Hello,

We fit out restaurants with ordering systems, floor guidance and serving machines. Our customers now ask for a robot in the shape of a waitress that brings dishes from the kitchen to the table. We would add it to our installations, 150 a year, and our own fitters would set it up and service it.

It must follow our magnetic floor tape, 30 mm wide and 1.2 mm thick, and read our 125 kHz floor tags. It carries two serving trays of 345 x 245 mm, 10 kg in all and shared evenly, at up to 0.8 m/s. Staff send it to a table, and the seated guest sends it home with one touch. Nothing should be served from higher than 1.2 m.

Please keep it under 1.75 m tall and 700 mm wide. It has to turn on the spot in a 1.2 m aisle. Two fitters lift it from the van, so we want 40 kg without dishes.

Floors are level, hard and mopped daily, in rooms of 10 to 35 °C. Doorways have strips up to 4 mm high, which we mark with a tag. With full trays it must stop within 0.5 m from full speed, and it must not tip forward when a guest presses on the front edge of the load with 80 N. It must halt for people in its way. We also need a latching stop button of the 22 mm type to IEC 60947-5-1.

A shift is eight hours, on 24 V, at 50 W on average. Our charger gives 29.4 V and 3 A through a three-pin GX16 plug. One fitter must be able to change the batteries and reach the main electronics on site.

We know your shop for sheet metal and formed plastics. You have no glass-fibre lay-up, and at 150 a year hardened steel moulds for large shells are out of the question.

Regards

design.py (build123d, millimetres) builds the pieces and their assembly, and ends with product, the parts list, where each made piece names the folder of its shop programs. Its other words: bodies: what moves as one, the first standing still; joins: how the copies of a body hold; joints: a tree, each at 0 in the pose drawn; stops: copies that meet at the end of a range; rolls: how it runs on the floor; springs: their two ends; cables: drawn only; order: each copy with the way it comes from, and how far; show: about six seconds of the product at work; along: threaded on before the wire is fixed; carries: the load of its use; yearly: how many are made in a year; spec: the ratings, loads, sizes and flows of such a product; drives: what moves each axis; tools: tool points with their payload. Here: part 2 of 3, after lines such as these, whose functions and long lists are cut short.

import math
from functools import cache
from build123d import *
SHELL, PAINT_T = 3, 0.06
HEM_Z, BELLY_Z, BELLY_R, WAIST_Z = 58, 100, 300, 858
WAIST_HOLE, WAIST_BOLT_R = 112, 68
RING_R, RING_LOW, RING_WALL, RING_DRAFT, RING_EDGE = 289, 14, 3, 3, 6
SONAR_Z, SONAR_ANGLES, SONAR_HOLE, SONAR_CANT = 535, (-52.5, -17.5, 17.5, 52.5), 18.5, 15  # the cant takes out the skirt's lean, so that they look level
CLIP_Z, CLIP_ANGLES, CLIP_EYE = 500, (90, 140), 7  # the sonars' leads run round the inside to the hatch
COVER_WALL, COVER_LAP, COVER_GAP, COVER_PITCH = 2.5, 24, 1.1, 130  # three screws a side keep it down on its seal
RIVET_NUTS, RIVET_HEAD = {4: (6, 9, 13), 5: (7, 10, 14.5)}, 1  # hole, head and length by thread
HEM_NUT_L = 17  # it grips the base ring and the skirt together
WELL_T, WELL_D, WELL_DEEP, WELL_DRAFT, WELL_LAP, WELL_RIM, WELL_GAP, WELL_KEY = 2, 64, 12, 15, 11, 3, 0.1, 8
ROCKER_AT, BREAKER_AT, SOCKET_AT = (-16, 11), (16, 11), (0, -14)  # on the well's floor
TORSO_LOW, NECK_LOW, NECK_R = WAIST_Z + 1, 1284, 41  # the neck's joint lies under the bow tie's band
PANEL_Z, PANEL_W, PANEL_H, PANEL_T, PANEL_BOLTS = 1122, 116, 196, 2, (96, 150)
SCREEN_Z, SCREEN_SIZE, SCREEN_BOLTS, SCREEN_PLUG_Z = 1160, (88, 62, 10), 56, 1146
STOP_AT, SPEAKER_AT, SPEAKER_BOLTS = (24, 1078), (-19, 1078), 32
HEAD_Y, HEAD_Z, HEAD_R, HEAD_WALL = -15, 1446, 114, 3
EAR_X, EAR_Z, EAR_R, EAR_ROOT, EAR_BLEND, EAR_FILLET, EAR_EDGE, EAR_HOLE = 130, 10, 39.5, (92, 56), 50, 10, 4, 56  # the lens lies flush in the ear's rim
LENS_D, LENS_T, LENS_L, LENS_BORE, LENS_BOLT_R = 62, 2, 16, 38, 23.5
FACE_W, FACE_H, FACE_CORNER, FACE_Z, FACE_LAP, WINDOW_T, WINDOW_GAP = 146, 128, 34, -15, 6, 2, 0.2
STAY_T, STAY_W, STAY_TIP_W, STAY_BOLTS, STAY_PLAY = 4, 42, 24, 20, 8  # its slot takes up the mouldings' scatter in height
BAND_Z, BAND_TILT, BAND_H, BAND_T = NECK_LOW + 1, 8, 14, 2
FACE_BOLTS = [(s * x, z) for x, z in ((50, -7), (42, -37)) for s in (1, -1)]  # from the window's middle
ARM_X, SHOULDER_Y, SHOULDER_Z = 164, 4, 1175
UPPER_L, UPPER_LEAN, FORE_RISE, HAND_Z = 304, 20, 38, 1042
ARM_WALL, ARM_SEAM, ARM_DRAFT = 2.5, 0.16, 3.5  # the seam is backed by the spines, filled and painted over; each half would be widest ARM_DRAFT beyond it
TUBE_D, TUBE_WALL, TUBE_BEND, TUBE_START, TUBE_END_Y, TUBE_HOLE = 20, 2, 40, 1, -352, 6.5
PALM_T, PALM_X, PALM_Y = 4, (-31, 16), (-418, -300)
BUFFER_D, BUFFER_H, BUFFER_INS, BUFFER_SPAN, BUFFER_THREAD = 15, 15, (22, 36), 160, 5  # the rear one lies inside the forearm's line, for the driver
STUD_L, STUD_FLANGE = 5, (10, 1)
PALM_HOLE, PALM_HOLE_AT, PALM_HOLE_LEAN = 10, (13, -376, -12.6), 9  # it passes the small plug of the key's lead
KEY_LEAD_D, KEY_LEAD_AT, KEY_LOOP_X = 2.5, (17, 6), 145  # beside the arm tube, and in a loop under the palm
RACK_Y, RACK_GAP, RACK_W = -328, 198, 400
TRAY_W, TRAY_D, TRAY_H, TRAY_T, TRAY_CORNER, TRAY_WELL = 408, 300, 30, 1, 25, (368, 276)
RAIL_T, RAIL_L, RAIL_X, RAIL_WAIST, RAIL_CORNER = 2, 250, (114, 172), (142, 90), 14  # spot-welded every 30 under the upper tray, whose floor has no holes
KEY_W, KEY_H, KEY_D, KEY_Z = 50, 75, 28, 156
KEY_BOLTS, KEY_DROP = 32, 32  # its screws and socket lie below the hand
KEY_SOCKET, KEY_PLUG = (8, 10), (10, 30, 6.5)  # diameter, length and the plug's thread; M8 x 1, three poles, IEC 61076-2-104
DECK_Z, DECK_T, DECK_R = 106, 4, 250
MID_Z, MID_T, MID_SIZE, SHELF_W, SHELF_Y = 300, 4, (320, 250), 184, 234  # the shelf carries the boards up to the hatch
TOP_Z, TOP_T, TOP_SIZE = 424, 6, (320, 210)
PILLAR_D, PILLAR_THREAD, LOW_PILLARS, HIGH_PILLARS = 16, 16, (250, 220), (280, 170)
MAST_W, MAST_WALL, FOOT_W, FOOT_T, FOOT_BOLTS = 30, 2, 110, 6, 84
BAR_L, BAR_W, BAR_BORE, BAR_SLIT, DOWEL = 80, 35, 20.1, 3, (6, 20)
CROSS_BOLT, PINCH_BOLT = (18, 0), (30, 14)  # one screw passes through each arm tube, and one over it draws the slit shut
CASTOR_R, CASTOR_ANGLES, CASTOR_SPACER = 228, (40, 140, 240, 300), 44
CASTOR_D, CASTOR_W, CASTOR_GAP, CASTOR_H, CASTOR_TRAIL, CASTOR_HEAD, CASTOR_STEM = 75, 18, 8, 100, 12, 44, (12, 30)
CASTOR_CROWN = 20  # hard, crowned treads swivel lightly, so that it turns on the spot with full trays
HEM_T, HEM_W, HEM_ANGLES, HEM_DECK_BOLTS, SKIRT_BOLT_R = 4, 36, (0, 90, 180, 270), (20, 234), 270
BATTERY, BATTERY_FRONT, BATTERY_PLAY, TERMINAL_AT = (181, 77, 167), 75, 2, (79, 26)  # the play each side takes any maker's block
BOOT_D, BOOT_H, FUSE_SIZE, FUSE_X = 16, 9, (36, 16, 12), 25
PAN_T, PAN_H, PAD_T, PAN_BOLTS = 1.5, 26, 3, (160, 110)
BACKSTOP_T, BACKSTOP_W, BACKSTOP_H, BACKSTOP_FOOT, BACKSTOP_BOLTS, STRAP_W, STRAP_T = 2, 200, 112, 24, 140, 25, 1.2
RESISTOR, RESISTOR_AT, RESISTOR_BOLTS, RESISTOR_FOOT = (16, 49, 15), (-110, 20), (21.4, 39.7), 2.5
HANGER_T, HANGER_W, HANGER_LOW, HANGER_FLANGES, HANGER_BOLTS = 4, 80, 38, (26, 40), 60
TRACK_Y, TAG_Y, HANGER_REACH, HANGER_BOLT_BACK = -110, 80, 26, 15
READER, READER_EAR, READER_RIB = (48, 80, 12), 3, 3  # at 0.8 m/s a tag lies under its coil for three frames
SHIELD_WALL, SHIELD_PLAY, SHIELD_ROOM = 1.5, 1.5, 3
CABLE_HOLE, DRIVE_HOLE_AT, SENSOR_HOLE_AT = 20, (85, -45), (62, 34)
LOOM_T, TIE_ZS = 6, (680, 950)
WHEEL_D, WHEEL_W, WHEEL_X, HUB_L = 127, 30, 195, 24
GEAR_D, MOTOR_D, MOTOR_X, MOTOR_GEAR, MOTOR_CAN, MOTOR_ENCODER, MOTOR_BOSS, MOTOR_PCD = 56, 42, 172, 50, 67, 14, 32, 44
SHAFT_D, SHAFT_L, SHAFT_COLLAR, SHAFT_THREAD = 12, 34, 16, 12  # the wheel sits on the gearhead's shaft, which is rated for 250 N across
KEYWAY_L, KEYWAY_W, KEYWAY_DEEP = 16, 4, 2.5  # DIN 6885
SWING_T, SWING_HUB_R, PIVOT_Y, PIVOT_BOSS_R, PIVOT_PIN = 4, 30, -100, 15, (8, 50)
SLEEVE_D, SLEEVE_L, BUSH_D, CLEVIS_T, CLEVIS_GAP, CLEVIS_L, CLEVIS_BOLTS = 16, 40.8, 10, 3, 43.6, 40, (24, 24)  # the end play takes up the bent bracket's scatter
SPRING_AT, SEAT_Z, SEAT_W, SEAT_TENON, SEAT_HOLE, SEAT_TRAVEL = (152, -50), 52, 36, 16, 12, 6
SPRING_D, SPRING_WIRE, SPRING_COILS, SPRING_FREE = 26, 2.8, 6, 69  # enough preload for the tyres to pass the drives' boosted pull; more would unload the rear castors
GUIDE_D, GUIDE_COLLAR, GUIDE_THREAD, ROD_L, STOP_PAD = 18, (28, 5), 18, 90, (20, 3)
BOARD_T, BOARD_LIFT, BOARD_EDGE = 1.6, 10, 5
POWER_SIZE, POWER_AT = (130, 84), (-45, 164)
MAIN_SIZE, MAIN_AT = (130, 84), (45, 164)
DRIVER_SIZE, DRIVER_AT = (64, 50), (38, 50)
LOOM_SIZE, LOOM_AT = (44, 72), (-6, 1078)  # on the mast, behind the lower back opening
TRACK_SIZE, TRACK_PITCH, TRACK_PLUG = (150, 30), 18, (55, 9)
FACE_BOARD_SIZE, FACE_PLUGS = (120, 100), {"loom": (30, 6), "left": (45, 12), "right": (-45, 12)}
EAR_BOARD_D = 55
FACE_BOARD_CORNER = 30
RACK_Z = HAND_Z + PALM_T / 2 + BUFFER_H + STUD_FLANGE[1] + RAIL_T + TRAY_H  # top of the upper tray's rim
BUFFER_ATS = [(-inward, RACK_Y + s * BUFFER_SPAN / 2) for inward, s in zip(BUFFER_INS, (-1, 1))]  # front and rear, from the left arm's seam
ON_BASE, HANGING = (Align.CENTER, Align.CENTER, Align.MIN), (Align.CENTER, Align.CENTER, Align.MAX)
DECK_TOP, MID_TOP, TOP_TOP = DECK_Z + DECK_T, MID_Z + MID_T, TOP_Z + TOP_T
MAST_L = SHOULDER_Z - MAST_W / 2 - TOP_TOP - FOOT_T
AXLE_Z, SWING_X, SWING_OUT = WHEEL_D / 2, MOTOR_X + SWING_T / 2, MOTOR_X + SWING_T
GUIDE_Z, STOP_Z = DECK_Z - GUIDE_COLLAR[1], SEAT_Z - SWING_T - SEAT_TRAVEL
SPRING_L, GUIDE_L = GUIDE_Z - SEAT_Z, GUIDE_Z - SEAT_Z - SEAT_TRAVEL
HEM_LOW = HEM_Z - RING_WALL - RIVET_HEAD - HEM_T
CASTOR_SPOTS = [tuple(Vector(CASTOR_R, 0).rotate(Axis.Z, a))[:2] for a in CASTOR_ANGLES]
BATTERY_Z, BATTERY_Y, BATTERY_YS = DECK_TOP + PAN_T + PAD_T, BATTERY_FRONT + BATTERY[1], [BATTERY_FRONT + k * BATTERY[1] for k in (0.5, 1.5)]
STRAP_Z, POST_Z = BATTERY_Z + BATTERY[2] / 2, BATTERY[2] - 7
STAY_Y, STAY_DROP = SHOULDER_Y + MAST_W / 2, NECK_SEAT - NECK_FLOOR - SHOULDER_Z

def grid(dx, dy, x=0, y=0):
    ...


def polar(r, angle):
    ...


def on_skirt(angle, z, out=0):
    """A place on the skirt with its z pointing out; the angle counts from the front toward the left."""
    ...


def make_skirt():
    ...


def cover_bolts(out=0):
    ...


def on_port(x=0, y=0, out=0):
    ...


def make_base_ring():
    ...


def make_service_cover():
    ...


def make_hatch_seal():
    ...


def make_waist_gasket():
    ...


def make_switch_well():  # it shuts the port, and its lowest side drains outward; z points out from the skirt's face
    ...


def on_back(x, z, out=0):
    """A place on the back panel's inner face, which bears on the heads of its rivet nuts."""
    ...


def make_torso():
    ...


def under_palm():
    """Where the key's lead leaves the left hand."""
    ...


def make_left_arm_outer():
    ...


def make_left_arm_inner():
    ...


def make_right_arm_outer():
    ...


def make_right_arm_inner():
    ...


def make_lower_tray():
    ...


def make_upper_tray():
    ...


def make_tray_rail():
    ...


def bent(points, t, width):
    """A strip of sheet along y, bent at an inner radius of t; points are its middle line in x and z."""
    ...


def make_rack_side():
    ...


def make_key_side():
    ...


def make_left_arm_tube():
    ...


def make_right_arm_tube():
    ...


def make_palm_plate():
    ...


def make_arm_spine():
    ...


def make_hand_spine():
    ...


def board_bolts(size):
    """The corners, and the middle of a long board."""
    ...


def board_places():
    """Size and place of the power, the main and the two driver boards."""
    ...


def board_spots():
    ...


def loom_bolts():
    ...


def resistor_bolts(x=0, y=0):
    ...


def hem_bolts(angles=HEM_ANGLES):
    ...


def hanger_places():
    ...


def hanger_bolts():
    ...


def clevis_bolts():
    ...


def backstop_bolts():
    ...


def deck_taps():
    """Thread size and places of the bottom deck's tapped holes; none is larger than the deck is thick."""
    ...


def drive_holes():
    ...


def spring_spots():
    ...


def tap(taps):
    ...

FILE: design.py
def make_bottom_deck():
    with BuildPart() as deck:
        with BuildSketch():
            Circle(DECK_R)
            with Locations((WHEEL_X, 0), (-WHEEL_X, 0)):
                RectangleRounded(WHEEL_W + 12, WHEEL_D, 8, mode=Mode.SUBTRACT)
            with Locations((0, BATTERY_Y)):
                RectangleRounded(140, 120, 15, mode=Mode.SUBTRACT)
            with Locations((0, -150)):
                RectangleRounded(120, 110, 20, mode=Mode.SUBTRACT)
            with Locations((0, -18)):
                RectangleRounded(120, 64, 20, mode=Mode.SUBTRACT)
            with Locations(*CASTOR_SPOTS):
                Circle(CASTOR_STEM[0] / 2 + 0.25, mode=Mode.SUBTRACT)
            with Locations(*spring_spots()):
                Circle(4.5, mode=Mode.SUBTRACT)
            with Locations(*drive_holes(), SENSOR_HOLE_AT):
                Circle(CABLE_HOLE / 2, mode=Mode.SUBTRACT)
            with Locations(*grid(*LOW_PILLARS)):
                Circle(3.3, mode=Mode.SUBTRACT)
        extrude(amount=DECK_T)
        tap(deck_taps())
    return deck.part


def middle_taps():
    return {3: board_spots() + resistor_bolts(*RESISTOR_AT)}


def make_middle_deck():
    with BuildPart() as deck:
        with BuildSketch():
            RectangleRounded(*MID_SIZE, 20)
            RectangleRounded(SHELF_W, SHELF_Y, 8, align=(Align.CENTER, Align.MIN))
            with Locations((0, -50)):
                RectangleRounded(110, 100, 20, mode=Mode.SUBTRACT)
            with Locations(*drive_holes()):
                Circle(CABLE_HOLE / 2, mode=Mode.SUBTRACT)
            with Locations(*grid(*LOW_PILLARS), *grid(*HIGH_PILLARS)):
                Circle(3.3, mode=Mode.SUBTRACT)
        extrude(amount=MID_T)
        tap(middle_taps())
    return deck.part


def make_top_deck():
    with BuildPart() as deck:
        with BuildSketch():
            RectangleRounded(*TOP_SIZE, 20)
            with Locations((110, 0), (-110, 0)):
                RectangleRounded(60, 90, 20, mode=Mode.SUBTRACT)
            with Locations(*grid(*HIGH_PILLARS)):
                Circle(3.3, mode=Mode.SUBTRACT)
            with Locations(*grid(FOOT_BOLTS, FOOT_BOLTS, 0, SHOULDER_Y)):
                Circle(4.5, mode=Mode.SUBTRACT)
        extrude(amount=TOP_T)
    return deck.part


def pillar(length):
    with BuildPart() as part:
        Cylinder(PILLAR_D / 2, length, align=ON_BASE)
        chamfer(part.edges().filter_by(GeomType.CIRCLE), 0.5)
        with Locations(Plane.XY, Plane((0, 0, length), z_dir=(0, 0, -1))):
            Cylinder(3, PILLAR_THREAD, align=ON_BASE, mode=Mode.SUBTRACT)  # M6
            Cylinder(2.5, PILLAR_THREAD + 4, align=ON_BASE, mode=Mode.SUBTRACT)
    return part.part


def make_lower_pillar():
    return pillar(MID_Z - DECK_TOP)


def make_upper_pillar():
    return pillar(TOP_Z - MID_TOP)


def make_mast_foot():
    with BuildPart() as foot:
        with BuildSketch():
            RectangleRounded(FOOT_W, FOOT_W, 10)
            Circle(5, mode=Mode.SUBTRACT)  # vent
            with Locations(*grid(FOOT_BOLTS, FOOT_BOLTS)):
                Circle(4.5, mode=Mode.SUBTRACT)
        extrude(amount=FOOT_T)
    return foot.part


def mast_taps():
    return [(0, MAST_W / 2, LOOM_AT[1] + z - TOP_TOP - FOOT_T) for _, z in loom_bolts()]


def make_mast():
    with BuildPart() as mast:
        with BuildSketch():
            RectangleRounded(MAST_W, MAST_W, 2 * MAST_WALL)
            RectangleRounded(MAST_W - 2 * MAST_WALL, MAST_W - 2 * MAST_WALL, MAST_WALL, mode=Mode.SUBTRACT)
        extrude(amount=MAST_L)
        with Locations(*[Plane(spot, z_dir=(0, 1, 0)) for spot in mast_taps()]):
            Cylinder(1.5, 3 * MAST_WALL, mode=Mode.SUBTRACT)  # M3
    return mast.part


def bar_bolts():
    return [(s * x, z) for s in (1, -1) for x, z in (CROSS_BOLT, PINCH_BOLT)]


def make_shoulder_bar():  # its back and underside are flush with the mast's back and top
    with BuildPart() as bar:
        with Locations((0, (MAST_W - BAR_W) / 2, (BAR_W - MAST_W) / 2)):
            Box(BAR_L, BAR_W, BAR_W)
        with Locations(*[Plane((s * BAR_L / 2, 0, 0), z_dir=(s, 0, 0)) for s in (1, -1)]):
            CounterSinkHole(BAR_BORE / 2, BAR_BORE / 2 + 0.6, counter_sink_angle=90)
        Box(BAR_L, BAR_SLIT, BAR_W, align=ON_BASE, mode=Mode.SUBTRACT)
        Cylinder(DOWEL[0] / 2, 2 * BAR_W, mode=Mode.SUBTRACT)  # reamed H7
        with Locations(*[Plane((x, 0, z), z_dir=(0, 1, 0)) for x, z in bar_bolts()]):
            Cylinder(3, 2 * BAR_W, mode=Mode.SUBTRACT)  # M6 in the front wall
            Cylinder(TUBE_HOLE / 2, BAR_W, align=ON_BASE, mode=Mode.SUBTRACT)
        with Locations(*[Plane((0, MAST_W / 2, s * STAY_BOLTS / 2), z_dir=(0, -1, 0)) for s in (1, -1)]):
            Cylinder(2.5, 10, align=ON_BASE, mode=Mode.SUBTRACT)  # M5
            Cylinder(2.1, MAST_W / 2, align=ON_BASE, mode=Mode.SUBTRACT)
    return bar.part


def make_castor_spacer():
    return ring(CASTOR_SPACER, CASTOR_STEM[0] + 0.5, DECK_Z - CASTOR_H)


def hem_line():
    high, low, web = DECK_Z - HEM_T / 2, HEM_LOW + HEM_T / 2, DECK_R + HEM_T / 2 - 3
    return [(HEM_DECK_BOLTS[1] - 11, high), (web, high), (web, low), (SKIRT_BOLT_R + 9, low)]


def make_hem_bracket():  # the head of the hem's rivet nut stands on it, so that the screw squeezes no plastic; x points out
    with BuildPart() as bracket:
        add(bent(hem_line(), HEM_T, HEM_W))
        with Locations(*[(x, y, DECK_Z) for x, y in hem_bolts([0])]):
            Cylinder(2.25, 10, mode=Mode.SUBTRACT)
        with Locations((SKIRT_BOLT_R, 0, HEM_LOW)):
            Cylinder(3, 10, mode=Mode.SUBTRACT)
    return bracket.part


def hanger_line():
    high, low = DECK_Z - HANGER_T / 2, HANGER_LOW + HANGER_T / 2
    return [(-HANGER_FLANGES[0], high), (0, high), (0, low), (HANGER_FLANGES[1], low)]


def hanger(sensor_hole):
    with BuildPart() as part:
        add(bent(hanger_line(), HANGER_T, HANGER_W))
        with Locations(*[(-HANGER_BOLT_BACK, s * HANGER_BOLTS / 2, DECK_Z) for s in (1, -1)]):
            Cylinder(2.25, 10, mode=Mode.SUBTRACT)
        with Locations(*[(HANGER_REACH, s * HANGER_BOLTS / 2, HANGER_LOW) for s in (1, -1)]):
            Cylinder(sensor_hole / 2, 10, mode=Mode.SUBTRACT)
    return part.part


def make_sensor_hanger():  # aluminium, to keep steel away from the track sensor
    return hanger(3)  # M3


def make_reader_bracket():  # plastic, so that no metal plate lies near the reader's coil
    front, top, bottom, back = hanger_line()
    with BuildPart() as bracket:
        add(hanger(4))  # for M3 inserts
        with BuildSketch(Plane.XZ):
            Polygon(front, (0, bottom[1] + 2 * HANGER_T), (HANGER_T, bottom[1]), back, (0, top[1] - 2 * HANGER_T), (-HANGER_T, top[1]), align=None)
        extrude(amount=READER_RIB / 2, both=True)
    return bracket.part


def make_track_shield():  # keeps mop water and litter off the track board, whose underside is z = 0
    inner = [size + 2 * SHIELD_PLAY for size in TRACK_SIZE]
    with BuildPart() as shield:
        with BuildSketch(Plane.XY.offset(-SHIELD_ROOM - SHIELD_WALL)):
            RectangleRounded(inner[0] + 2 * SHIELD_WALL, inner[1] + 2 * SHIELD_WALL, 6)
        extrude(amount=SHIELD_WALL + SHIELD_ROOM + BOARD_T + BOARD_LIFT - 0.5)
        with BuildSketch(Plane.XY.offset(-SHIELD_ROOM)):
            RectangleRounded(*inner, 6 - SHIELD_WALL)
        extrude(amount=2 * BOARD_LIFT, mode=Mode.SUBTRACT)
        with Locations((HANGER_BOLTS / 2, 0), (-HANGER_BOLTS / 2, 0)):
            Cylinder(3.5, SHIELD_ROOM, align=HANGING)
            Hole(1.7)
    return shield.part


def pan_line():
    half = (BATTERY[0] + PAN_T) / 2 + BATTERY_PLAY
    return [(-half, PAN_H), (-half, PAN_T / 2), (half, PAN_T / 2), (half, PAN_H)]


def make_battery_tray():
    with BuildPart() as pan:
        add(bent(pan_line(), PAN_T, 2 * BATTERY[1] - 2))
        with Locations(*grid(*PAN_BOLTS)):
            Cylinder(2.25, 10, mode=Mode.SUBTRACT)
    return pan.part


def make_battery_pad():
    with BuildPart() as pad:
        with BuildSketch():
            RectangleRounded(BATTERY[0] - 2, 2 * BATTERY[1] - 8, 6)
            with Locations(*grid(*PAN_BOLTS)):
                Circle(5, mode=Mode.SUBTRACT)  # the tray's screws lie in here
        extrude(amount=PAD_T)
    return pad.part


def backstop_line():
    wall = BATTERY_FRONT - BACKSTOP_T / 2
    return [(BATTERY_FRONT - BACKSTOP_FOOT, BACKSTOP_T / 2), (wall, BACKSTOP_T / 2), (wall, BACKSTOP_H)]


def make_battery_stop():  # the strap runs through its slots and draws both batteries against it; x points to the back
    with BuildPart() as stop:
        add(bent(backstop_line(), BACKSTOP_T, BACKSTOP_W))
        fillet(stop.edges().filter_by(Axis.X).group_by(Axis.Z)[-1], 8)
        with Locations(*[(y, x, 0) for x, y in backstop_bolts()]):
            Cylinder(2.25, 10, mode=Mode.SUBTRACT)
        with BuildSketch(Plane.YZ.offset(BATTERY_FRONT)):
            with Locations(*[(s * BATTERY[0] / 2, STRAP_Z - DECK_TOP) for s in (1, -1)]):
                SlotCenterToCenter(STRAP_W - 1, 4, rotation=90)
        extrude(amount=BACKSTOP_T, both=True, mode=Mode.SUBTRACT)
    return stop.part


# Drive

def clevis_line():
    half, top = (CLEVIS_GAP + CLEVIS_T) / 2, DECK_Z - CLEVIS_T / 2
    return [(-half, AXLE_Z - 14), (-half, top), (half, top), (half, AXLE_Z - 14)]


def make_pivot_bracket():
    with BuildPart() as clevis:
        add(bent(clevis_line(), CLEVIS_T, CLEVIS_L))
        with Locations(Location((0, 0, AXLE_Z), (0, 90, 0))):
            Cylinder(PIVOT_PIN[0] / 2, 2 * CLEVIS_GAP, mode=Mode.SUBTRACT)  # both legs reamed H7 in line
        with Locations(*[(x, y, DECK_Z) for x, y in grid(*CLEVIS_BOLTS)]):
            Cylinder(2.25, 10, mode=Mode.SUBTRACT)
    return clevis.part


def bolt_circle(pcd):
    return [polar(pcd / 2, a) for a in range(45, 360, 90)]


def make_swing_arm():  # x points to the back and y up, from the axle
    spread = math.degrees(math.acos((SWING_HUB_R - PIVOT_BOSS_R) / -PIVOT_Y))
    with BuildPart() as arm:
        with BuildSketch():
            Circle(SWING_HUB_R)
            ends = [(Vector(polar(SWING_HUB_R, a)), Vector(PIVOT_Y, 0) + polar(PIVOT_BOSS_R, a)) for a in (180 - spread, 180 + spread)]
            Polygon(*ends[0], *ends[1][::-1], align=None)
            with Locations((PIVOT_Y, 0)):
                Circle(PIVOT_BOSS_R)
                Circle(SLEEVE_D / 2 + 0.1, mode=Mode.SUBTRACT)
            Circle(MOTOR_BOSS / 2 + 0.1, mode=Mode.SUBTRACT)  # pilot of the gearhead
            with Locations((SPRING_AT[1], SEAT_Z - SWING_T / 2 - AXLE_Z)):
                Rectangle(SEAT_TENON + 0.2, SWING_T + 0.2, mode=Mode.SUBTRACT)
            with Locations(*bolt_circle(MOTOR_PCD)):
                Circle(2.75, mode=Mode.SUBTRACT)
        extrude(amount=SWING_T / 2, both=True)
    return arm.part


def make_spring_seat():
    reach = MOTOR_X - SPRING_AT[0]
    with BuildPart() as seat:
        with BuildSketch() as outline:
            with Locations((reach, 0)):
                Rectangle(reach + SEAT_W / 2, SEAT_W, align=(Align.MAX, Align.CENTER))
                fillet(outline.vertices().group_by(Axis.X)[0], 10)
                Rectangle(SWING_T, SEAT_TENON, align=(Align.MIN, Align.CENTER))
            Circle(SEAT_HOLE / 2, mode=Mode.SUBTRACT)
        extrude(amount=-SWING_T)
    return seat.part


def make_pivot_sleeve():
    with BuildPart() as sleeve:
        Cylinder(SLEEVE_D / 2, SLEEVE_L)
        Hole(BUSH_D / 2)
        chamfer(sleeve.edges().filter_by(GeomType.CIRCLE), 0.3)
    return sleeve.part


def turned(*profiles):
    with BuildSketch(Plane.XZ) as section:
        Polygon(*[p for profile in profiles for p in profile], align=None)
    return section.sketch


def keyway():
    """The floor of the keyway, from the gearhead's face."""
    return Plane((SHAFT_D / 2 - KEYWAY_DEEP, 0, WHEEL_X - MOTOR_X), (0, 0, 1), (1, 0, 0))


def ring(outer, bore, length, edge=0):
    with BuildPart() as part:
        Cylinder(outer / 2, length, align=ON_BASE)
        Hole(bore / 2)
        if edge:
            chamfer([e for e in part.edges().filter_by(GeomType.CIRCLE) if e.radius > outer / 2 - 0.01], edge)
    return part.part


def make_spring():
    return ring(SPRING_D, SPRING_D - 2 * SPRING_WIRE, SPRING_L)


def make_stop_pad():
    return ring(STOP_PAD[0], 7.8, STOP_PAD[1])  # grips the M8 rod


def guide_profile():
    return [(GUIDE_D / 2 - 1, -GUIDE_L), (GUIDE_D / 2, 1 - GUIDE_L), (GUIDE_D / 2, 0), (GUIDE_COLLAR[0] / 2, 0), (GUIDE_COLLAR[0] / 2, GUIDE_COLLAR[1])]


def make_spring_guide():  # the rod screws into it and holds the spring captive on the seat; its lower end is the bump stop
    with BuildPart() as guide:
        revolve(turned([(0, -GUIDE_L)], guide_profile(), [(0, GUIDE_COLLAR[1])]), Axis.Z)
        Hole(4)  # M8
        with Locations((0, 0, -GUIDE_L)):
            Cylinder(4.25, GUIDE_L + GUIDE_COLLAR[1] - GUIDE_THREAD, align=ON_BASE, mode=Mode.SUBTRACT)
    return guide.part


# Circuit boards

def board(size, corner, bolts):
    with BuildPart() as part:
        with BuildSketch():
            RectangleRounded(*size, corner)
            with Locations(*bolts):
                Circle(1.6, mode=Mode.SUBTRACT)
        extrude(amount=BOARD_T)
    return part.part


def make_power_board():
    return board(POWER_SIZE, 3, board_bolts(POWER_SIZE))


def make_main_board():
    return board(MAIN_SIZE, 3, board_bolts(MAIN_SIZE))


def make_driver_board():
    return board(DRIVER_SIZE, 3, board_bolts(DRIVER_SIZE))


def make_loom_board():
    return board(LOOM_SIZE, 3, loom_bolts())


def make_track_board():
    return board(TRACK_SIZE, 3, [(HANGER_BOLTS / 2, 0), (-HANGER_BOLTS / 2, 0)])


def make_face_board():
    return board(FACE_BOARD_SIZE, FACE_BOARD_CORNER, FACE_BOLTS)


def make_ear_board():
    with BuildPart() as part:
        Cylinder(EAR_BOARD_D / 2, BOARD_T, align=ON_BASE)
        with Locations((LENS_BOLT_R, 0), (-LENS_BOLT_R, 0)):
            Hole(1.6)
    return part.part


# Standard parts

CAP_HEADS = {3: (5.5, 2.5), 4: (7, 3), 5: (8.5, 4), 6: (10, 5), 8: (13, 6)}  # ISO 4762: diameter, key
BUTTON_HEADS = {3: (5.7, 1.65, 2), 4: (7.6, 2.2, 2.5)}  # ISO 7380: diameter, height, key
PAN_HEADS = {3: (5.6, 2.4)}
NUTS = {3: (5.5, 2.4), 6: (10, 5.2), 8: (13, 6.8), 12: (18, 10.8)}  # ISO 4032: across flats, height
WASHERS = {6: (12, 6.4, 1.6), 8: (16, 8.4, 1.6)}  # ISO 7089
LOCK_NUT_H = {3: 4, 6: 7, 8: 9, 12: 14.4}


def socket(key, top, depth):
    with BuildPart(mode=Mode.PRIVATE) as hexagon:
        with BuildSketch(Plane.XY.offset(top)):
            RegularPolygon(key / 2, 6, major_radius=False)
        extrude(amount=-depth)
    return hexagon.part


@cache
def make_cap_screw(d, length):
    head, key = CAP_HEADS[d]
    with BuildPart() as screw:
        Cylinder(head / 2, d, align=ON_BASE)
        chamfer(screw.edges().group_by(Axis.Z)[-1], 0.1 * d)
        Cylinder(d / 2, length, align=HANGING)
        add(socket(key, d, 0.55 * d), mode=Mode.SUBTRACT)
    return screw.part


@cache
def make_button_screw(d, length):
    head, high, key = BUTTON_HEADS[d]
    with BuildPart() as screw:
        Cylinder(head / 2, high, align=ON_BASE)
        fillet(screw.edges().group_by(Axis.Z)[-1], 0.8 * high)
        Cylinder(d / 2, length, align=HANGING)
        add(socket(key, high, 0.6 * high), mode=Mode.SUBTRACT)
    return screw.part


@cache
def make_pan_screw(d, length):
    head, high = PAN_HEADS[d]
    with BuildPart() as screw:
        Cylinder(head / 2, high, align=ON_BASE)
        fillet(screw.edges().group_by(Axis.Z)[-1], high / 2)
        with Locations((0, 0, high)), PolarLocations(0, 2, angular_range=180):
            Box(head / 2, d / 5, high, mode=Mode.SUBTRACT)
        Cylinder(d / 2, length, align=HANGING)
    return screw.part


@cache
def make_nut(d, flats=None, high=None):
    flats, high = (flats, high) if flats else NUTS[d]
    with BuildPart() as nut:
        add(socket(flats, high, high))
        Hole(d / 2)
    return nut.part


@cache
def make_lock_nut(d):
    with BuildPart() as nut:
        add(make_nut(d))
        add(ring(0.94 * NUTS[d][0], d, LOCK_NUT_H[d]))
    return nut.part


def make_rod():  # ISO 4017
    with BuildPart() as rod:
        add(socket(NUTS[8][0], 5.3, 5.3))
        Cylinder(4, ROD_L, align=HANGING)
    return rod.part


@cache
def make_flange_bolt(length):  # DIN 6921 M5
    with BuildPart() as bolt:
        add(socket(8, 5.4, 5.4))
        revolve(turned([(0, -length), (2, -length), (2.5, 0.8 - length), (2.5, 0), (5.9, 0), (5.9, 1), (3.9, 2.5), (0, 2.5)]), Axis.Z)
    return bolt.part


def make_dowel():
    with BuildPart() as dowel:
        Cylinder(DOWEL[0] / 2, DOWEL[1], align=ON_BASE)
        chamfer(dowel.edges().filter_by(GeomType.CIRCLE), 0.4)
    return dowel.part


def make_weld_stud():
    with BuildPart() as stud:
        Cylinder(STUD_FLANGE[0] / 2, STUD_FLANGE[1], align=ON_BASE)
        Cylinder(2, STUD_L, align=ON_BASE)
    return stud.part


@cache
def make_standoff(length):
    with BuildPart() as standoff:
        Cylinder(0.59 * 5.5, length, align=ON_BASE)
        chamfer(standoff.edges().filter_by(GeomType.CIRCLE), 0.44)
        add(socket(5.5, length, length).rotate(Axis.Z, 30), mode=Mode.INTERSECT)
        with Locations((0, 0, length)):
            Cylinder(1.5, 6, align=HANGING, mode=Mode.SUBTRACT)  # M3
        Cylinder(1.175, 0.75, align=HANGING)  # undercut
        with Locations((0, 0, -0.75)):
            Cylinder(1.5, 5.25, align=HANGING)
        chamfer(standoff.edges().group_by(Axis.Z)[0], 0.3)
    return standoff.part


@cache
def make_rivet_nut(d, length=None):
    hole, head, length = *RIVET_NUTS[d][:2], length or RIVET_NUTS[d][2]
    with BuildPart() as nut:
        Cylinder(head / 2, RIVET_HEAD, align=ON_BASE)
        Cylinder(hole / 2 - 0.01, length, align=HANGING)
        Hole(d / 2)
        Cylinder(d / 2 + 0.4, 2 * (length - d - 0.5), mode=Mode.SUBTRACT)  # the thin part that folds
    return nut.part


@cache
def make_grommet(hole, t, wall=2.5):
    with BuildPart() as grommet:
        r = hole / 2
        revolve(turned([(r - wall, 2), (r + 2.5, 2), (r + 2.5, 0), (r, 0), (r, -t), (r + 0.8, -t), (r - 0.5, -t - 3), (r - wall, -t - 3)]), Axis.Z)
    return grommet.part


def make_cable_tie():
    with BuildPart() as tie:
        with BuildSketch():
            with Locations((0, LOOM_T / 2)):
                RectangleRounded(MAST_W + 2.4, MAST_W + LOOM_T + 2.4, 2 * MAST_WALL + 1.2)
                RectangleRounded(MAST_W, MAST_W + LOOM_T, 2 * MAST_WALL, mode=Mode.SUBTRACT)
            with Locations((MAST_W / 2 + 3, 0)):
                Rectangle(5, 7)
        extrude(amount=4.8)
    return tie.part


def make_lead_clip():
    with BuildPart() as clip:
        Box(12, 16, 2, align=ON_BASE)
        with BuildSketch(Plane.YZ):
            with Locations((0, CLIP_EYE - 0.5)):
                RectangleRounded(12, 10, 3)
                RectangleRounded(9, 7, 1.5, mode=Mode.SUBTRACT)
        extrude(amount=3, both=True)
    return clip.part


def make_bush():
    with BuildPart() as bush:
        Cylinder(7.5, 1, align=ON_BASE)
        Cylinder(BUSH_D / 2, 9, align=HANGING)
        Hole(4.02)
    return bush.part


def make_pivot_screw():  # its shoulder lies in both legs of the bracket, and the nut bears on the shoulder's end
    r, length = PIVOT_PIN[0] / 2 - 0.015, PIVOT_PIN[1]
    with BuildPart() as screw:
        revolve(turned([(0, -11), (3, -11), (3, -2.6), (2.3, -2.6), (2.3, 0), (r, 0), (r, length), (6.5, length), (6.5, length + 5.5), (0, length + 5.5)]), Axis.Z)
        add(socket(4, length + 5.5, 3.3), mode=Mode.SUBTRACT)
    return screw.part


def make_parallel_key():
    with BuildPart() as key:
        with BuildSketch():
            SlotOverall(KEYWAY_L, KEYWAY_W)
        extrude(amount=KEYWAY_W)
        ends = key.edges().group_by(Axis.Z)
        chamfer(ends[0] + ends[-1], 0.2)
    return key.part


# Bought units unless said

def make_gearmotor():
    tail = -MOTOR_GEAR - MOTOR_CAN
    with BuildPart() as motor:
        Cylinder(GEAR_D / 2, MOTOR_GEAR, align=HANGING)
        chamfer(motor.edges().filter_by(GeomType.CIRCLE), 0.6)
        Cylinder(MOTOR_BOSS / 2 - 0.01, 4, align=ON_BASE)
        with Locations((0, 0, -MOTOR_GEAR)):
            Cylinder(MOTOR_D / 2, MOTOR_CAN, align=HANGING)
        with Locations((0, 0, tail)):
            Cylinder(MOTOR_D / 2 - 2, MOTOR_ENCODER, align=HANGING)  # Hall encoder under its cap
        with Locations((MOTOR_D / 2 - 2, 0, tail - MOTOR_ENCODER / 2)):
            Box(8, 16, 8)  # six-way plug
        with Locations(*bolt_circle(MOTOR_PCD)):
            Cylinder(2.5, 10, align=HANGING, mode=Mode.SUBTRACT)  # M5
        Cylinder(SHAFT_COLLAR / 2 + 0.05, MOTOR_GEAR, mode=Mode.SUBTRACT)  # the shaft runs here in two ball bearings
    return motor.part


def make_gearmotor_shaft():
    r, shoulder = SHAFT_D / 2 - 0.005, WHEEL_X - HUB_L / 2 - MOTOR_X
    with BuildPart() as shaft:
        revolve(turned([(0, -MOTOR_GEAR / 2), (SHAFT_COLLAR / 2, -MOTOR_GEAR / 2), (SHAFT_COLLAR / 2, shoulder), (r, shoulder), (r, SHAFT_L - 0.5), (r - 0.5, SHAFT_L), (0, SHAFT_L)]), Axis.Z)
        with Locations((0, 0, SHAFT_L)):
            Cylinder(2.5, SHAFT_THREAD, align=HANGING, mode=Mode.SUBTRACT)  # M5
        with BuildSketch(keyway()):
            SlotOverall(KEYWAY_L, KEYWAY_W)
        extrude(amount=KEYWAY_W, mode=Mode.SUBTRACT)
    return shaft.part


def make_wheel_hub():
    rim = WHEEL_D / 2 - 10
    with BuildPart() as hub:
        half = [(SHAFT_D / 2 + 0.01, HUB_L / 2), (15, HUB_L / 2), (18, 4), (rim - 6, 4), (rim - 4, WHEEL_W / 2), (rim, WHEEL_W / 2)]
        revolve(turned(half, [(r, -z) for r, z in half[::-1]]), Axis.Z)
        Box(SHAFT_D / 2 + 1.8, KEYWAY_W + 0.02, HUB_L, align=(Align.MIN, Align.CENTER, Align.CENTER), mode=Mode.SUBTRACT)
        with PolarLocations(33, 6):
            Hole(9)
    return hub.part


def make_wheel_tyre():
    with BuildPart() as tyre:
        Cylinder(WHEEL_D / 2, WHEEL_W)
        fillet(tyre.edges().filter_by(GeomType.CIRCLE), 5)
        Hole(WHEEL_D / 2 - 10)
    return tyre.part


def make_castor_head():
    with BuildPart() as head:
        Cylinder(CASTOR_HEAD / 2, 5, align=HANGING)  # upper race
        fillet(head.edges().sort_by(Axis.Z)[-1], 2.5)
        r, length = CASTOR_STEM[0] / 2, CASTOR_STEM[1]
        revolve(turned([(0, length), (r - 1, length), (r, length - 1), (r, -7.9), (r + 2.5, -7.9), (r + 2.5, -9.9), (0, -9.9)]), Axis.Z)  # stem and king pin
    return head.part


def make_castor_fork():  # one leg between the two wheels, which trail toward +y
    axle, top = CASTOR_D / 2 - CASTOR_H, -5.2
    with BuildPart() as fork:
        with BuildSketch(Plane.YZ):
            Polygon((-15, top), (CASTOR_TRAIL - 10, axle), (CASTOR_TRAIL + 10, axle), (15, top), align=None)
            with Locations((CASTOR_TRAIL, axle)):
                Circle(10)
        extrude(amount=CASTOR_GAP / 2 - 0.2, both=True)
        with Locations((0, 0, top)):
            Cylinder(CASTOR_HEAD / 2 + 1, 2.5, align=HANGING)  # lower race
            Cylinder(16, 12, align=HANGING)
            Cylinder(CASTOR_STEM[0] / 2 + 0.1, 2.5, align=HANGING, mode=Mode.SUBTRACT)
        with Locations((0, 0, top - 2.5)):
            Cylinder(CASTOR_STEM[0] / 2 + 3, 3, align=HANGING, mode=Mode.SUBTRACT)  # the king pin's head lies here
        with Locations(*castor_wheel_places()):
            with Locations((0, 0, -2)):
                Cylinder(4, CASTOR_W, align=ON_BASE)
            with Locations((0, 0, CASTOR_W)):
                Cylinder(6.8, 2.8, align=HANGING)  # head of the axle
    return fork.part


def castor_wheel_places():
    """The inner faces of a castor's two wheels, with z pointing out."""
    return [Location((s * CASTOR_GAP / 2, CASTOR_TRAIL, CASTOR_D / 2 - CASTOR_H), (0, 90 * s, 0)) for s in (1, -1)]

def make_castor_wheel():
    with BuildPart() as wheel:
        with BuildSketch(Plane.XZ):
            with BuildLine():
                edge = CASTOR_D / 2 - CASTOR_CROWN + math.sqrt(CASTOR_CROWN ** 2 - (CASTOR_W / 2) ** 2)
                tread = ThreePointArc((edge, 0), (CASTOR_D / 2, CASTOR_W / 2), (edge, CASTOR_W))
                Polyline(tread @ 1, (0, CASTOR_W), (0, 0), tread @ 0)
            make_face()
        revolve(axis=Axis.Z)
        with Locations((0, 0, CASTOR_W)):
            CounterBoreHole(4.1, 0.37 * CASTOR_D, 3)
    return wheel.part


def make_battery():
    with BuildPart() as battery:
        Box(*BATTERY, align=ON_BASE)
        chamfer(battery.edges(), 2)
        with Locations(*[(s * TERMINAL_AT[0], TERMINAL_AT[1], BATTERY[2]) for s in (1, -1)]):
            Box(26, 28, 24, mode=Mode.SUBTRACT)
            with Locations((0, 0, -12)):
                Cylinder(6, 5, align=ON_BASE)  # M5 post with its ring terminal
    return battery.part


def make_terminal_boot():  # z = 0 is the top of the post
    with BuildPart() as boot:
        revolve(turned([(5.9, -5), (BOOT_D / 2, -5), (BOOT_D / 2, 1.5), (3.5, BOOT_H - 5), (1.6, BOOT_H - 5), (1.6, 0), (5.9, 0)]), Axis.Z)
    return boot.part


def make_fuse_holder():
    with BuildPart() as holder:
        Box(*FUSE_SIZE)
        fillet(holder.edges().filter_by(Axis.X), 3)
        Cylinder(1.6, FUSE_SIZE[0], rotation=(0, 90, 0), mode=Mode.SUBTRACT)  # the lead runs through
    return holder.part


def make_battery_strap():
    length = 2 * BATTERY[1] + BACKSTOP_T
    with BuildPart() as strap:
        with BuildSketch():
            RectangleRounded(BATTERY[0] + 2 * STRAP_T, length + 2 * STRAP_T, 1 + STRAP_T)
            RectangleRounded(BATTERY[0], length, 1, mode=Mode.SUBTRACT)
        extrude(amount=STRAP_W / 2, both=True)
    return strap.part


def make_strap_buckle():  # it faces the hatch
    with BuildPart() as buckle:
        Box(40, 12, STRAP_W + 7, align=(Align.CENTER, Align.MIN, Align.CENTER))
        fillet(buckle.edges().filter_by(Axis.Z).group_by(Axis.Y)[-1], 5)
    return buckle.part


def make_brake_resistor():
    with BuildPart() as resistor:
        Box(*RESISTOR, align=ON_BASE)
        fillet(resistor.edges().filter_by(Axis.Y).group_by(Axis.Z)[-1], 4)
        with Locations(*resistor_bolts()):
            Box(8, RESISTOR[1] - RESISTOR_BOLTS[1], RESISTOR_FOOT, align=ON_BASE)
            Hole(1.6)
        with Locations((0, 0, RESISTOR[2] / 2)):
            Cylinder(1, RESISTOR[1] + 22, rotation=(90, 0, 0))  # solder tags
    return resistor.part


def make_tag_reader():
    with BuildPart() as reader:
        Box(*READER, align=HANGING)
        fillet(reader.edges().filter_by(Axis.Z), 4)
        Box(HANGER_BOLTS + 10, 14, READER_EAR, align=HANGING)
        with Locations((HANGER_BOLTS / 2, 0), (-HANGER_BOLTS / 2, 0)):
            Hole(1.7)
    return reader.part


def make_sonar():
    with BuildPart() as sonar:
        Cylinder(11, 2, align=ON_BASE)
        fillet(sonar.edges().group_by(Axis.Z)[-1], 1.2)
        Cylinder(9, 26, align=HANGING)  # M18 x 1
        with Locations(Location((0, 0, -0.3), (SONAR_CANT, 0, 0))):
            Cylinder(7.5, 6, align=ON_BASE, mode=Mode.SUBTRACT)  # the transducer lies canted in its bezel
    return sonar.part


def make_exit_key():  # on the rack's left side
    with BuildPart() as key:
        with BuildSketch():
            RectangleRounded(KEY_W, KEY_H, 4)
        extrude(amount=KEY_D)
        with BuildSketch(Plane.XY.offset(KEY_D)):
            RectangleRounded(KEY_W - 4, KEY_H - 4, 2.5)
        extrude(amount=-2, mode=Mode.SUBTRACT)
        with Locations((0, -KEY_DROP)):
            Cylinder(KEY_SOCKET[0] / 2, KEY_SOCKET[1], align=HANGING)
            with GridLocations(KEY_BOLTS, 0, 2, 1):
                Cylinder(1.5, 6, align=ON_BASE, mode=Mode.SUBTRACT)  # M3
    return key.part


def make_key_plug():  # z = 0 is the socket's face
    d, length, reach = KEY_PLUG
    with BuildPart() as plug_:
        bore = [(KEY_LEAD_D / 2, length - reach), (KEY_LEAD_D / 2, 0), (KEY_SOCKET[0] / 2, 0), (KEY_SOCKET[0] / 2, -reach)]
        revolve(turned(bore, [(d / 2, -reach), (d / 2, length / 2), (KEY_LEAD_D, length - reach)]), Axis.Z)
    return plug_.part


def make_exit_key_glass():
    with BuildPart() as glass:
        with BuildSketch(Plane.XY.offset(KEY_D)):
            RectangleRounded(KEY_W - 4, KEY_H - 4, 2.5)
        extrude(amount=-2)
    return glass.part


def make_microphone():  # its foam ball shows over the bow tie
    with BuildPart() as microphone:
        with Locations((0, 0, 10)):
            Sphere(8)
        Cylinder(2.95, 12)
    return microphone.part


def make_insert():
    with BuildPart() as insert:
        Cylinder(2, 4, align=HANGING)
        Hole(1.5)  # M3
    return insert.part


def make_screen():
    with BuildPart() as screen:
        Box(*SCREEN_SIZE, align=ON_BASE)
        fillet(screen.edges().filter_by(Axis.Z), 4)
        with Locations((0, 0, SCREEN_SIZE[2])):
            Box(74, 49, 1, mode=Mode.SUBTRACT)
        with Locations((SCREEN_BOLTS / 2, 0), (-SCREEN_BOLTS / 2, 0)):
            Cylinder(1.5, 6, align=ON_BASE, mode=Mode.SUBTRACT)  # M3
        with Locations((0, SCREEN_PLUG_Z - SCREEN_Z)):
            Box(11, 5, 6, align=HANGING)  # four-way plug
    return screen.part


def make_speaker():
    with BuildPart() as speaker:
        with BuildSketch():
            RectangleRounded(40, 40, 6)
            with Locations(*grid(SPEAKER_BOLTS, SPEAKER_BOLTS)):
                Circle(1.7, mode=Mode.SUBTRACT)
        extrude(amount=-2)
        revolve(turned([(0, -2), (18, -2), (12, -10), (14, -10), (14, -20), (0, -20)]), Axis.Z)
        Cone(5, 16.5, 6, align=HANGING, mode=Mode.SUBTRACT)
    return speaker.part


def make_stop_body():
    with BuildPart() as body:
        Cylinder(14.75, 11, align=ON_BASE)
        fillet(body.edges().group_by(Axis.Z)[-1], 1.2)
        Cylinder(11, 13, align=HANGING)  # M22 x 1.5
        with Locations((0, 0, 11)):
            Cylinder(9.17, 12, mode=Mode.SUBTRACT)  # the head's stem slides here
    return body.part


def make_stop_nut():
    with BuildPart() as nut:
        with Locations((0, 0, -PANEL_T)):
            Cylinder(14.5, 6, align=HANGING)
            with PolarLocations(14.5, 12):
                Cylinder(1.45, 6, align=HANGING, mode=Mode.SUBTRACT)
            Cylinder(11, 6, align=HANGING, mode=Mode.SUBTRACT)
    return nut.part


def make_stop_contacts():
    with BuildPart() as contacts:
        with Locations((0, 0, -13)):
            Box(29.5, 29.5, 6, align=HANGING)
        fillet(contacts.edges().filter_by(Axis.Z), 2)
        with Locations((0, 0, -19)):
            Box(9.7, 38, 28, align=HANGING)
        with Locations((0, 19, -39), (0, -19, -39)):
            Box(4.5, 12, 4.5, mode=Mode.SUBTRACT)  # the wires go in here
        with Locations((0, 14, -47), (0, -14, -47)):
            Cylinder(3.25, 6, mode=Mode.SUBTRACT)
            with Locations((0, 0, 2.2)):
                Cylinder(2.75, 2.4)  # terminal screw
            with Locations((0, 0, 1)):
                Box(5.5, 1, 1.6, mode=Mode.SUBTRACT)
    return contacts.part


def make_stop_head():
    with BuildPart() as head:
        with Locations((0, 0, 39)):
            Cylinder(20, 19, align=HANGING)
        fillet(head.edges().group_by(Axis.Z)[-1], 9.5)
        fillet(head.edges().group_by(Axis.Z)[0], 1.5)
        with Locations((0, 0, 10.2)):
            Cylinder(9.02, 26, align=ON_BASE)
    return head.part


def make_switch_body():
    with BuildPart() as body:
        Cylinder(11.5, 2, align=ON_BASE)
        fillet(body.edges().group_by(Axis.Z)[-1], 1)
        Cylinder(9.85, 14, align=HANGING)
        with BuildSketch(Plane.XZ):  # sprung wings
            Polygon((8.85, -13), (9.65, -13), (10.75, -3), (9.78, -WELL_T), (8.85, -WELL_T), align=None)
            mirror(about=Plane.YZ)
        extrude(amount=2.5, both=True)
        Sphere(8.5, mode=Mode.SUBTRACT)
        with Locations((0, 0, -14)), GridLocations(8, 7, 2, 2):
            Box(4.8, 0.8, 8, align=HANGING)
            with Locations(Location((0, 0, -5), (90, 0, 0))):
                Cylinder(0.8, 2, mode=Mode.SUBTRACT)
    return body.part


def make_switch_rocker():
    with BuildPart() as rocker:
        with Locations(Rot(10, 0, 0)):
            Sphere(8.3)
            with Locations((0, 0, -4.15)):
                Box(17, 17, 9, align=HANGING, mode=Mode.SUBTRACT)
            for side, align in ((1, Align.MIN), (-1, Align.MAX)):
                with Locations(Location((0, 0, 1.8), (side * 10, 0, 0))):
                    Box(25, 25, 17, align=(Align.CENTER, align, Align.MIN), mode=Mode.SUBTRACT)
    return rocker.part


def make_breaker():  # z = 0 is the panel's back
    with BuildPart() as breaker:
        Box(14, 22, 28, align=HANGING)
        Cylinder(5.5, 9, align=ON_BASE)  # M11 x 1
        Cylinder(3.2, 14, align=ON_BASE)
        with Locations((0, 6, -28), (0, -6, -28)):
            Box(6.3, 0.8, 8, align=HANGING)
    return breaker.part


def make_charge_socket():  # z = 0 is the panel's back
    with BuildPart() as socket_:
        revolve(turned([(0, -7.5), (8, -7.5), (8, -2.5), (9.5, -2.5), (9.5, 0), (8, 0), (8, 11.5), (6.6, 11.5), (6.6, 2), (0, 2)]), Axis.Z)  # GX16, M16 x 1
        with Locations((0, 0, -1.5)), PolarLocations(3.8, 3, 90):
            Cylinder(1, 21)
    return socket_.part


def make_buffer():
    with BuildPart() as buffer:
        Cylinder(BUFFER_D / 2, BUFFER_H, align=ON_BASE)
        with Locations((0, 0, 0), (0, 0, BUFFER_H)):
            Cylinder(2, 2 * BUFFER_THREAD, mode=Mode.SUBTRACT)  # M4
    return buffer.part


# Places

UP, DOWN, FRONT, BACK, SIDES = (0, 0, 1), (0, 0, -1), (0, -1, 0), (0, 1, 0), (1, -1)
HEAD = Pos(0, HEAD_Y, HEAD_Z)
POWER, MAIN, *DRIVERS = [place for _, place in board_places()]
LOOM = Plane((LOOM_AT[0], STAY_Y + BOARD_LIFT, LOOM_AT[1]), (-1, 0, 0), BACK).location
TRACK = Pos(0, TRACK_Y, HANGER_LOW - BOARD_LIFT - BOARD_T)
BATTERY_PLACES = [Pos(0, y, BATTERY_Z) for y in BATTERY_YS]
POSTS = [place * Pos(s * TERMINAL_AT[0], TERMINAL_AT[1], POST_Z) for place in BATTERY_PLACES for s in SIDES]  # minus, then plus
FUSES = [place * Pos(FUSE_X, TERMINAL_AT[1], BATTERY[2] + FUSE_SIZE[2] / 2) for place in BATTERY_PLACES]
FLIP = Rot(180, 0, 0)


def at(spots, z, way=UP):
    return [Pos(x, y, z) * Rot(0 if way == UP else 180, 0, 0) for x, y in spots]


def on_axle(side, x=0, y=0):
    """A place on the axle, or on the pivot, with its z pointing out and its x to the front."""
    return Plane((side * x, y, AXLE_Z), FRONT, (side, 0, 0)).location


def handed(side):
    return Rot(0, 0, 90 - 90 * side)


def in_well(spot, out=0):
    return on_port(*spot, out - WELL_DEEP)


def on_face(y):
    return Plane((0, y, HEAD_Z + FACE_Z), (1, 0, 0), FRONT).location


def on_ear(side, out=0):
    return HEAD * Plane((side * (EAR_X + out), 0, EAR_Z), BACK, (side, 0, 0)).location


def on_rack_side(out=0):
    return Plane((RACK_W / 2 + out, RACK_Y, RACK_Z - RACK_GAP + KEY_Z), BACK, (1, 0, 0)).location


def behind_key(x, depth):
    """A place in the row of the key's screws and socket, with its z pointing into the rack."""
    return on_rack_side(-depth) * Pos(x, -KEY_DROP) * FLIP


def in_seams():
    return [Plane.YZ.offset(s * ARM_X).location for s in SIDES]


def clip_places():
    return [on_skirt(s * a, CLIP_Z, -SHELL - 0.1) * FLIP for s in SIDES for a in CLIP_ANGLES]


def buffer_spots():
    return [(s * (ARM_X + x), y) for s in SIDES for x, y in BUFFER_ATS]


def under_hanger(k, drop):
    return [hanger_places()[k] * Pos(HANGER_REACH, s * HANGER_BOLTS / 2, HANGER_LOW - drop) * FLIP for s in SIDES]


def copies(part, places):
    return [place * part for place in places]


if __name__ == "__main__":
    cover_top, wheel_end, nape_r = COVER_GAP + COVER_WALL + PAINT_T, WHEEL_X + HUB_L / 2, NECK_R + 0.3 + BAND_T
    skirt_bolts, waist_bolts = [polar(SKIRT_BOLT_R, a) for a in HEM_ANGLES], bolt_circle(2 * WAIST_BOLT_R)
    foot_bolts, speaker_bolts = grid(FOOT_BOLTS, FOOT_BOLTS, 0, SHOULDER_Y), grid(SPEAKER_BOLTS, SPEAKER_BOLTS, *SPEAKER_AT)
    pivot_end, stop_low = SWING_X + CLEVIS_GAP / 2 + CLEVIS_T - PIVOT_PIN[1], STOP_Z - STOP_PAD[1]
    assembly = Compound(children=[
        Pos(0, 0, DECK_Z) * make_bottom_deck(),  # Bottom deck-1
        *copies(make_hem_bracket(), [Rot(0, 0, a) for a in HEM_ANGLES]),  # Hem bracket
        *copies(make_cap_screw(4, 8), at(hem_bolts(), DECK_Z - HEM_T, DOWN)),  # Hem bracket screw
        *copies(make_castor_spacer(), at(CASTOR_SPOTS, CASTOR_H)),  # Castor spacer
        *copies(make_castor_head(), at(CASTOR_SPOTS, CASTOR_H)),  # Castor head
        *copies(make_castor_fork(), at(CASTOR_SPOTS, CASTOR_H)),  # Castor fork
        *copies(make_castor_wheel(), [castor * wheel for castor in at(CASTOR_SPOTS, CASTOR_H) for wheel in castor_wheel_places()]),  # Castor wheel
        *copies(make_lock_nut(CASTOR_STEM[0]), at(CASTOR_SPOTS, DECK_TOP)),  # Castor nut
        *copies(make_pivot_bracket(), [Pos(s * SWING_X, PIVOT_Y) * handed(s) for s in SIDES]),  # Pivot bracket
        *copies(make_cap_screw(4, 8), at(clevis_bolts(), DECK_Z - CLEVIS_T, DOWN)),  # Pivot bracket screw
        *copies(make_swing_arm(), [Plane((s * SWING_X, 0, AXLE_Z), BACK, (1, 0, 0)).location for s in SIDES]),  # Swing arm
        *copies(make_pivot_sleeve(), [on_axle(s, SWING_X, PIVOT_Y) for s in SIDES]),  # Pivot sleeve
        *copies(make_spring_seat(), [Pos(s * SPRING_AT[0], SPRING_AT[1], SEAT_Z) * handed(s) for s in SIDES]),  # Spring seat
        *copies(make_bush(), [on_axle(s, SWING_X, PIVOT_Y) * end * Pos(0, 0, SLEEVE_L / 2) for s in SIDES for end in (Pos(), FLIP)]),  # Pivot bush
        *copies(make_pivot_screw(), [on_axle(s, pivot_end, PIVOT_Y) for s in SIDES]),  # Pivot screw
        *copies(ring(*WASHERS[6]), [on_axle(s, pivot_end, PIVOT_Y) * FLIP for s in SIDES]),  # Pivot washer
        *copies(make_lock_nut(6), [on_axle(s, pivot_end - WASHERS[6][2], PIVOT_Y) * FLIP for s in SIDES]),  # Pivot nut
        *copies(make_gearmotor(), [on_axle(s, MOTOR_X) for s in SIDES]),  # Gearmotor
        *copies(make_gearmotor_shaft(), [on_axle(s, MOTOR_X) for s in SIDES]),  # Gearmotor shaft
        *copies(make_cap_screw(5, 12), [on_axle(s, SWING_OUT) * Pos(x, y) for s in SIDES for x, y in bolt_circle(MOTOR_PCD)]),  # Motor screw
        *copies(make_parallel_key(), [on_axle(s, MOTOR_X) * keyway().location for s in SIDES]),  # Parallel key
        *copies(make_wheel_hub(), [on_axle(s, WHEEL_X) for s in SIDES]),  # Wheel hub
        *copies(make_wheel_tyre(), [on_axle(s, WHEEL_X) for s in SIDES]),  # Wheel tyre
        *copies(ring(15, 5.3, 2), [on_axle(s, wheel_end) for s in SIDES]),  # Wheel washer
        *copies(make_cap_screw(5, 12), [on_axle(s, wheel_end + 2) for s in SIDES]),  # Wheel screw
        *copies(make_spring(), at(spring_spots(), SEAT_Z)),  # Spring
        *copies(make_rod(), at(spring_spots(), stop_low - WASHERS[8][2], DOWN)),  # Spring rod
        *copies(make_spring_guide(), at(spring_spots(), GUIDE_Z)),  # Spring guide
        *copies(make_lock_nut(8), at(spring_spots(), DECK_TOP)),  # Rod nut
        *copies(make_stop_pad(), at(spring_spots(), STOP_Z, DOWN)),  # Stop pad
        *copies(ring(*WASHERS[8]), at(spring_spots(), stop_low, DOWN)),  # Stop washer
        hanger_places()[0] * make_sensor_hanger(),  # Sensor hanger-1
        hanger_places()[1] * make_reader_bracket(),  # Reader bracket-1
        *copies(make_insert(), under_hanger(1, 0)),  # Reader insert
        *copies(make_cap_screw(4, 8), at(hanger_bolts(), DECK_Z - HANGER_T, DOWN)),  # Hanger screw
        *copies(make_standoff(BOARD_LIFT), under_hanger(0, 0)),  # Track standoff
        TRACK * make_track_board(),  # Track board-1
        TRACK * make_track_shield(),  # Track shield-1
        *copies(make_pan_screw(3, 10), under_hanger(0, BOARD_LIFT + BOARD_T + SHIELD_ROOM + SHIELD_WALL)),  # Shield screw
        Pos(0, TAG_Y, HANGER_LOW) * make_tag_reader(),  # Tag reader-1
        *copies(make_pan_screw(3, 8), under_hanger(1, READER_EAR)),  # Sensor screw
        *copies(make_grommet(CABLE_HOLE, DECK_T), at([*drive_holes(), SENSOR_HOLE_AT], DECK_TOP) + at(drive_holes(), MID_TOP)),  # Grommet
        *copies(make_standoff(BOARD_LIFT), at(board_spots(), MID_TOP) + [LOOM * Pos(x, y, -BOARD_LIFT) for x, y in loom_bolts()]),  # Board standoff
        POWER * make_power_board(),  # Power board-1
        MAIN * make_main_board(),  # Main board-1
        *copies(make_driver_board(), DRIVERS),  # Driver board
        LOOM * make_loom_board(),  # Loom board-1
        *copies(make_pan_screw(3, 6), at(board_spots(), MID_TOP + BOARD_LIFT + BOARD_T) + [LOOM * Pos(x, y, BOARD_T) for x, y in loom_bolts()]),  # Board screw
        Pos(*RESISTOR_AT, MID_TOP) * make_brake_resistor(),  # Brake resistor-1
        *copies(make_cap_screw(3, 8), at(resistor_bolts(*RESISTOR_AT), MID_TOP + RESISTOR_FOOT)),  # Resistor screw
        Pos(0, BATTERY_Y, DECK_TOP) * make_battery_tray(),  # Battery tray-1
        *copies(make_button_screw(4, 6), at(grid(*PAN_BOLTS, 0, BATTERY_Y), DECK_TOP + PAN_T)),  # Battery tray screw
        Pos(0, BATTERY_Y, DECK_TOP + PAN_T) * make_battery_pad(),  # Battery pad-1
        *copies(make_battery(), BATTERY_PLACES),  # Battery
        *copies(make_terminal_boot(), POSTS),  # Terminal boot
        *copies(make_fuse_holder(), FUSES),  # Battery fuse
        Pos(0, BATTERY_Y - BACKSTOP_T / 2, STRAP_Z) * make_battery_strap(),  # Battery strap-1
        Pos(0, BATTERY_Y + BATTERY[1] + STRAP_T, STRAP_Z) * make_strap_buckle(),  # Strap buckle-1
        Location((0, 0, DECK_TOP), 90) * make_battery_stop(),  # Battery stop-1
        *copies(make_cap_screw(4, 8), at(backstop_bolts(), DECK_TOP + BACKSTOP_T)),  # Battery stop screw
        on_port() * make_switch_well(),  # Switch well-1
        in_well(ROCKER_AT) * make_switch_body(),  # Power switch-1
        in_well(ROCKER_AT) * make_switch_rocker(),  # Power switch rocker-1
        in_well(BREAKER_AT, -WELL_T) * make_breaker(),  # Circuit breaker-1
        in_well(BREAKER_AT) * make_nut(11, 14, 2),  # Breaker nut-1
        in_well(SOCKET_AT, -WELL_T) * make_charge_socket(),  # Charging socket-1
        in_well(SOCKET_AT) * make_nut(16, 19, 2.5),  # Socket nut-1
        *copies(make_lower_pillar(), at(grid(*LOW_PILLARS), DECK_TOP)),  # Lower pillar
        Pos(0, 0, MID_Z) * make_middle_deck(),  # Middle deck-1
        *copies(make_upper_pillar(), at(grid(*HIGH_PILLARS), MID_TOP)),  # Upper pillar
        Pos(0, 0, TOP_Z) * make_top_deck(),  # Top deck-1
        *copies(make_cap_screw(6, 16), at(grid(*LOW_PILLARS), DECK_Z, DOWN) + at(grid(*LOW_PILLARS), MID_TOP) + at(grid(*HIGH_PILLARS), MID_Z, DOWN) + at(grid(*HIGH_PILLARS), TOP_TOP)),  # Pillar screw
        Pos(0, SHOULDER_Y, TOP_TOP) * make_mast_foot(),  # Mast foot-1
        Pos(0, SHOULDER_Y, TOP_TOP + FOOT_T) * make_mast(),  # Mast-1
        Pos(0, SHOULDER_Y, SHOULDER_Z) * make_shoulder_bar(),  # Shoulder bar-1
        Pos(0, SHOULDER_Y, SHOULDER_Z - MAST_W / 2) * make_dowel(),  # Shoulder dowel-1
        *copies(make_cap_screw(8, 25), at(foot_bolts, TOP_TOP + FOOT_T)),  # Mast screw
        *copies(ring(*WASHERS[8]), at(foot_bolts, TOP_Z, DOWN)),  # Mast washer
        *copies(make_lock_nut(8), at(foot_bolts, TOP_Z - WASHERS[8][2], DOWN)),  # Mast nut
        *copies(make_cable_tie(), [Pos(0, SHOULDER_Y, z) for z in TIE_ZS]),  # Cable tie
        Pos() * make_base_ring(),  # Base ring-1
        Pos() * make_skirt(),  # Skirt-1
        Pos(0, 0, WAIST_Z) * make_waist_gasket(),  # Waist gasket-1
        Pos() * make_torso(),  # Torso-1
        *copies(make_rivet_nut(5, HEM_NUT_L), at(skirt_bolts, HEM_Z - RING_WALL, DOWN)),  # Hem rivet nut
        *copies(make_rivet_nut(5), at(waist_bolts, TORSO_LOW, DOWN)),  # Rivet nut
        *copies(make_cap_screw(5, 25), at(skirt_bolts, HEM_LOW, DOWN)),  # Hem screw
        *copies(make_flange_bolt(20), at(waist_bolts, WAIST_Z - SHELL, DOWN)),  # Waist screw
        *copies(make_sonar(), [on_skirt(a, SONAR_Z) for a in SONAR_ANGLES]),  # Sonar
        *copies(make_nut(18, 24, 4), [on_skirt(a, SONAR_Z, -SHELL - 0.4) * FLIP for a in SONAR_ANGLES]),  # Sonar nut
        *copies(make_lead_clip(), clip_places()),  # Lead clip
        Pos() * make_hatch_seal(),  # Hatch seal-1
        Pos() * make_service_cover(),  # Service cover-1
        *copies(make_rivet_nut(4), cover_bolts() + [on_back(x, z, -RIVET_HEAD) for x, z in grid(*PANEL_BOLTS, 0, PANEL_Z)]),  # Small rivet nut
        *copies(make_button_screw(4, 16), cover_bolts(cover_top)),  # Cover screw
        Pos() * make_left_arm_tube(),  # Left arm tube-1
        Pos() * make_right_arm_tube(),  # Right arm tube-1
        *copies(make_palm_plate(), [Pos(s * ARM_X, 0, HAND_Z) * Rot(0, 90 - 90 * s, 0) for s in SIDES]),  # Palm plate
        *copies(make_arm_spine(), in_seams()),  # Arm spine
        *copies(make_hand_spine(), in_seams()),  # Hand spine
        Pos() * make_left_arm_inner(),  # Left arm inner-1
        Pos() * make_left_arm_outer(),  # Left arm outer-1
        under_palm() * make_grommet(PALM_HOLE, ARM_WALL, (PALM_HOLE - KEY_LEAD_D) / 2),  # Palm grommet-1
        Pos() * make_right_arm_inner(),  # Right arm inner-1
        Pos() * make_right_arm_outer(),  # Right arm outer-1
        *copies(make_cap_screw(6, BAR_W), [Plane((x, STAY_Y, SHOULDER_Z + z), z_dir=BACK).location for x, z in bar_bolts()]),  # Shoulder screw
        *copies(make_buffer(), at(buffer_spots(), HAND_Z + PALM_T / 2)),  # Rack buffer
        Pos(0, RACK_Y, RACK_Z) * make_upper_tray(),  # Upper tray-1
        Pos(0, RACK_Y, RACK_Z - RACK_GAP) * make_lower_tray(),  # Lower tray-1
        Pos(RACK_W / 2, RACK_Y, RACK_Z - RACK_GAP) * make_key_side(),  # Key side-1
        Pos(-RACK_W / 2, RACK_Y, RACK_Z - RACK_GAP) * handed(-1) * make_rack_side(),  # Rack side-1
        *copies(make_tray_rail(), [Pos(0, RACK_Y, RACK_Z - TRAY_H - RAIL_T) * handed(s) for s in SIDES]),  # Tray rail
        *copies(make_weld_stud(), at(buffer_spots(), RACK_Z - TRAY_H - RAIL_T, DOWN)),  # Rack stud
        *copies(make_button_screw(4, 8), at(buffer_spots(), HAND_Z - PALM_T / 2, DOWN)),  # Rack screw
        on_rack_side() * make_exit_key(),  # Return key-1
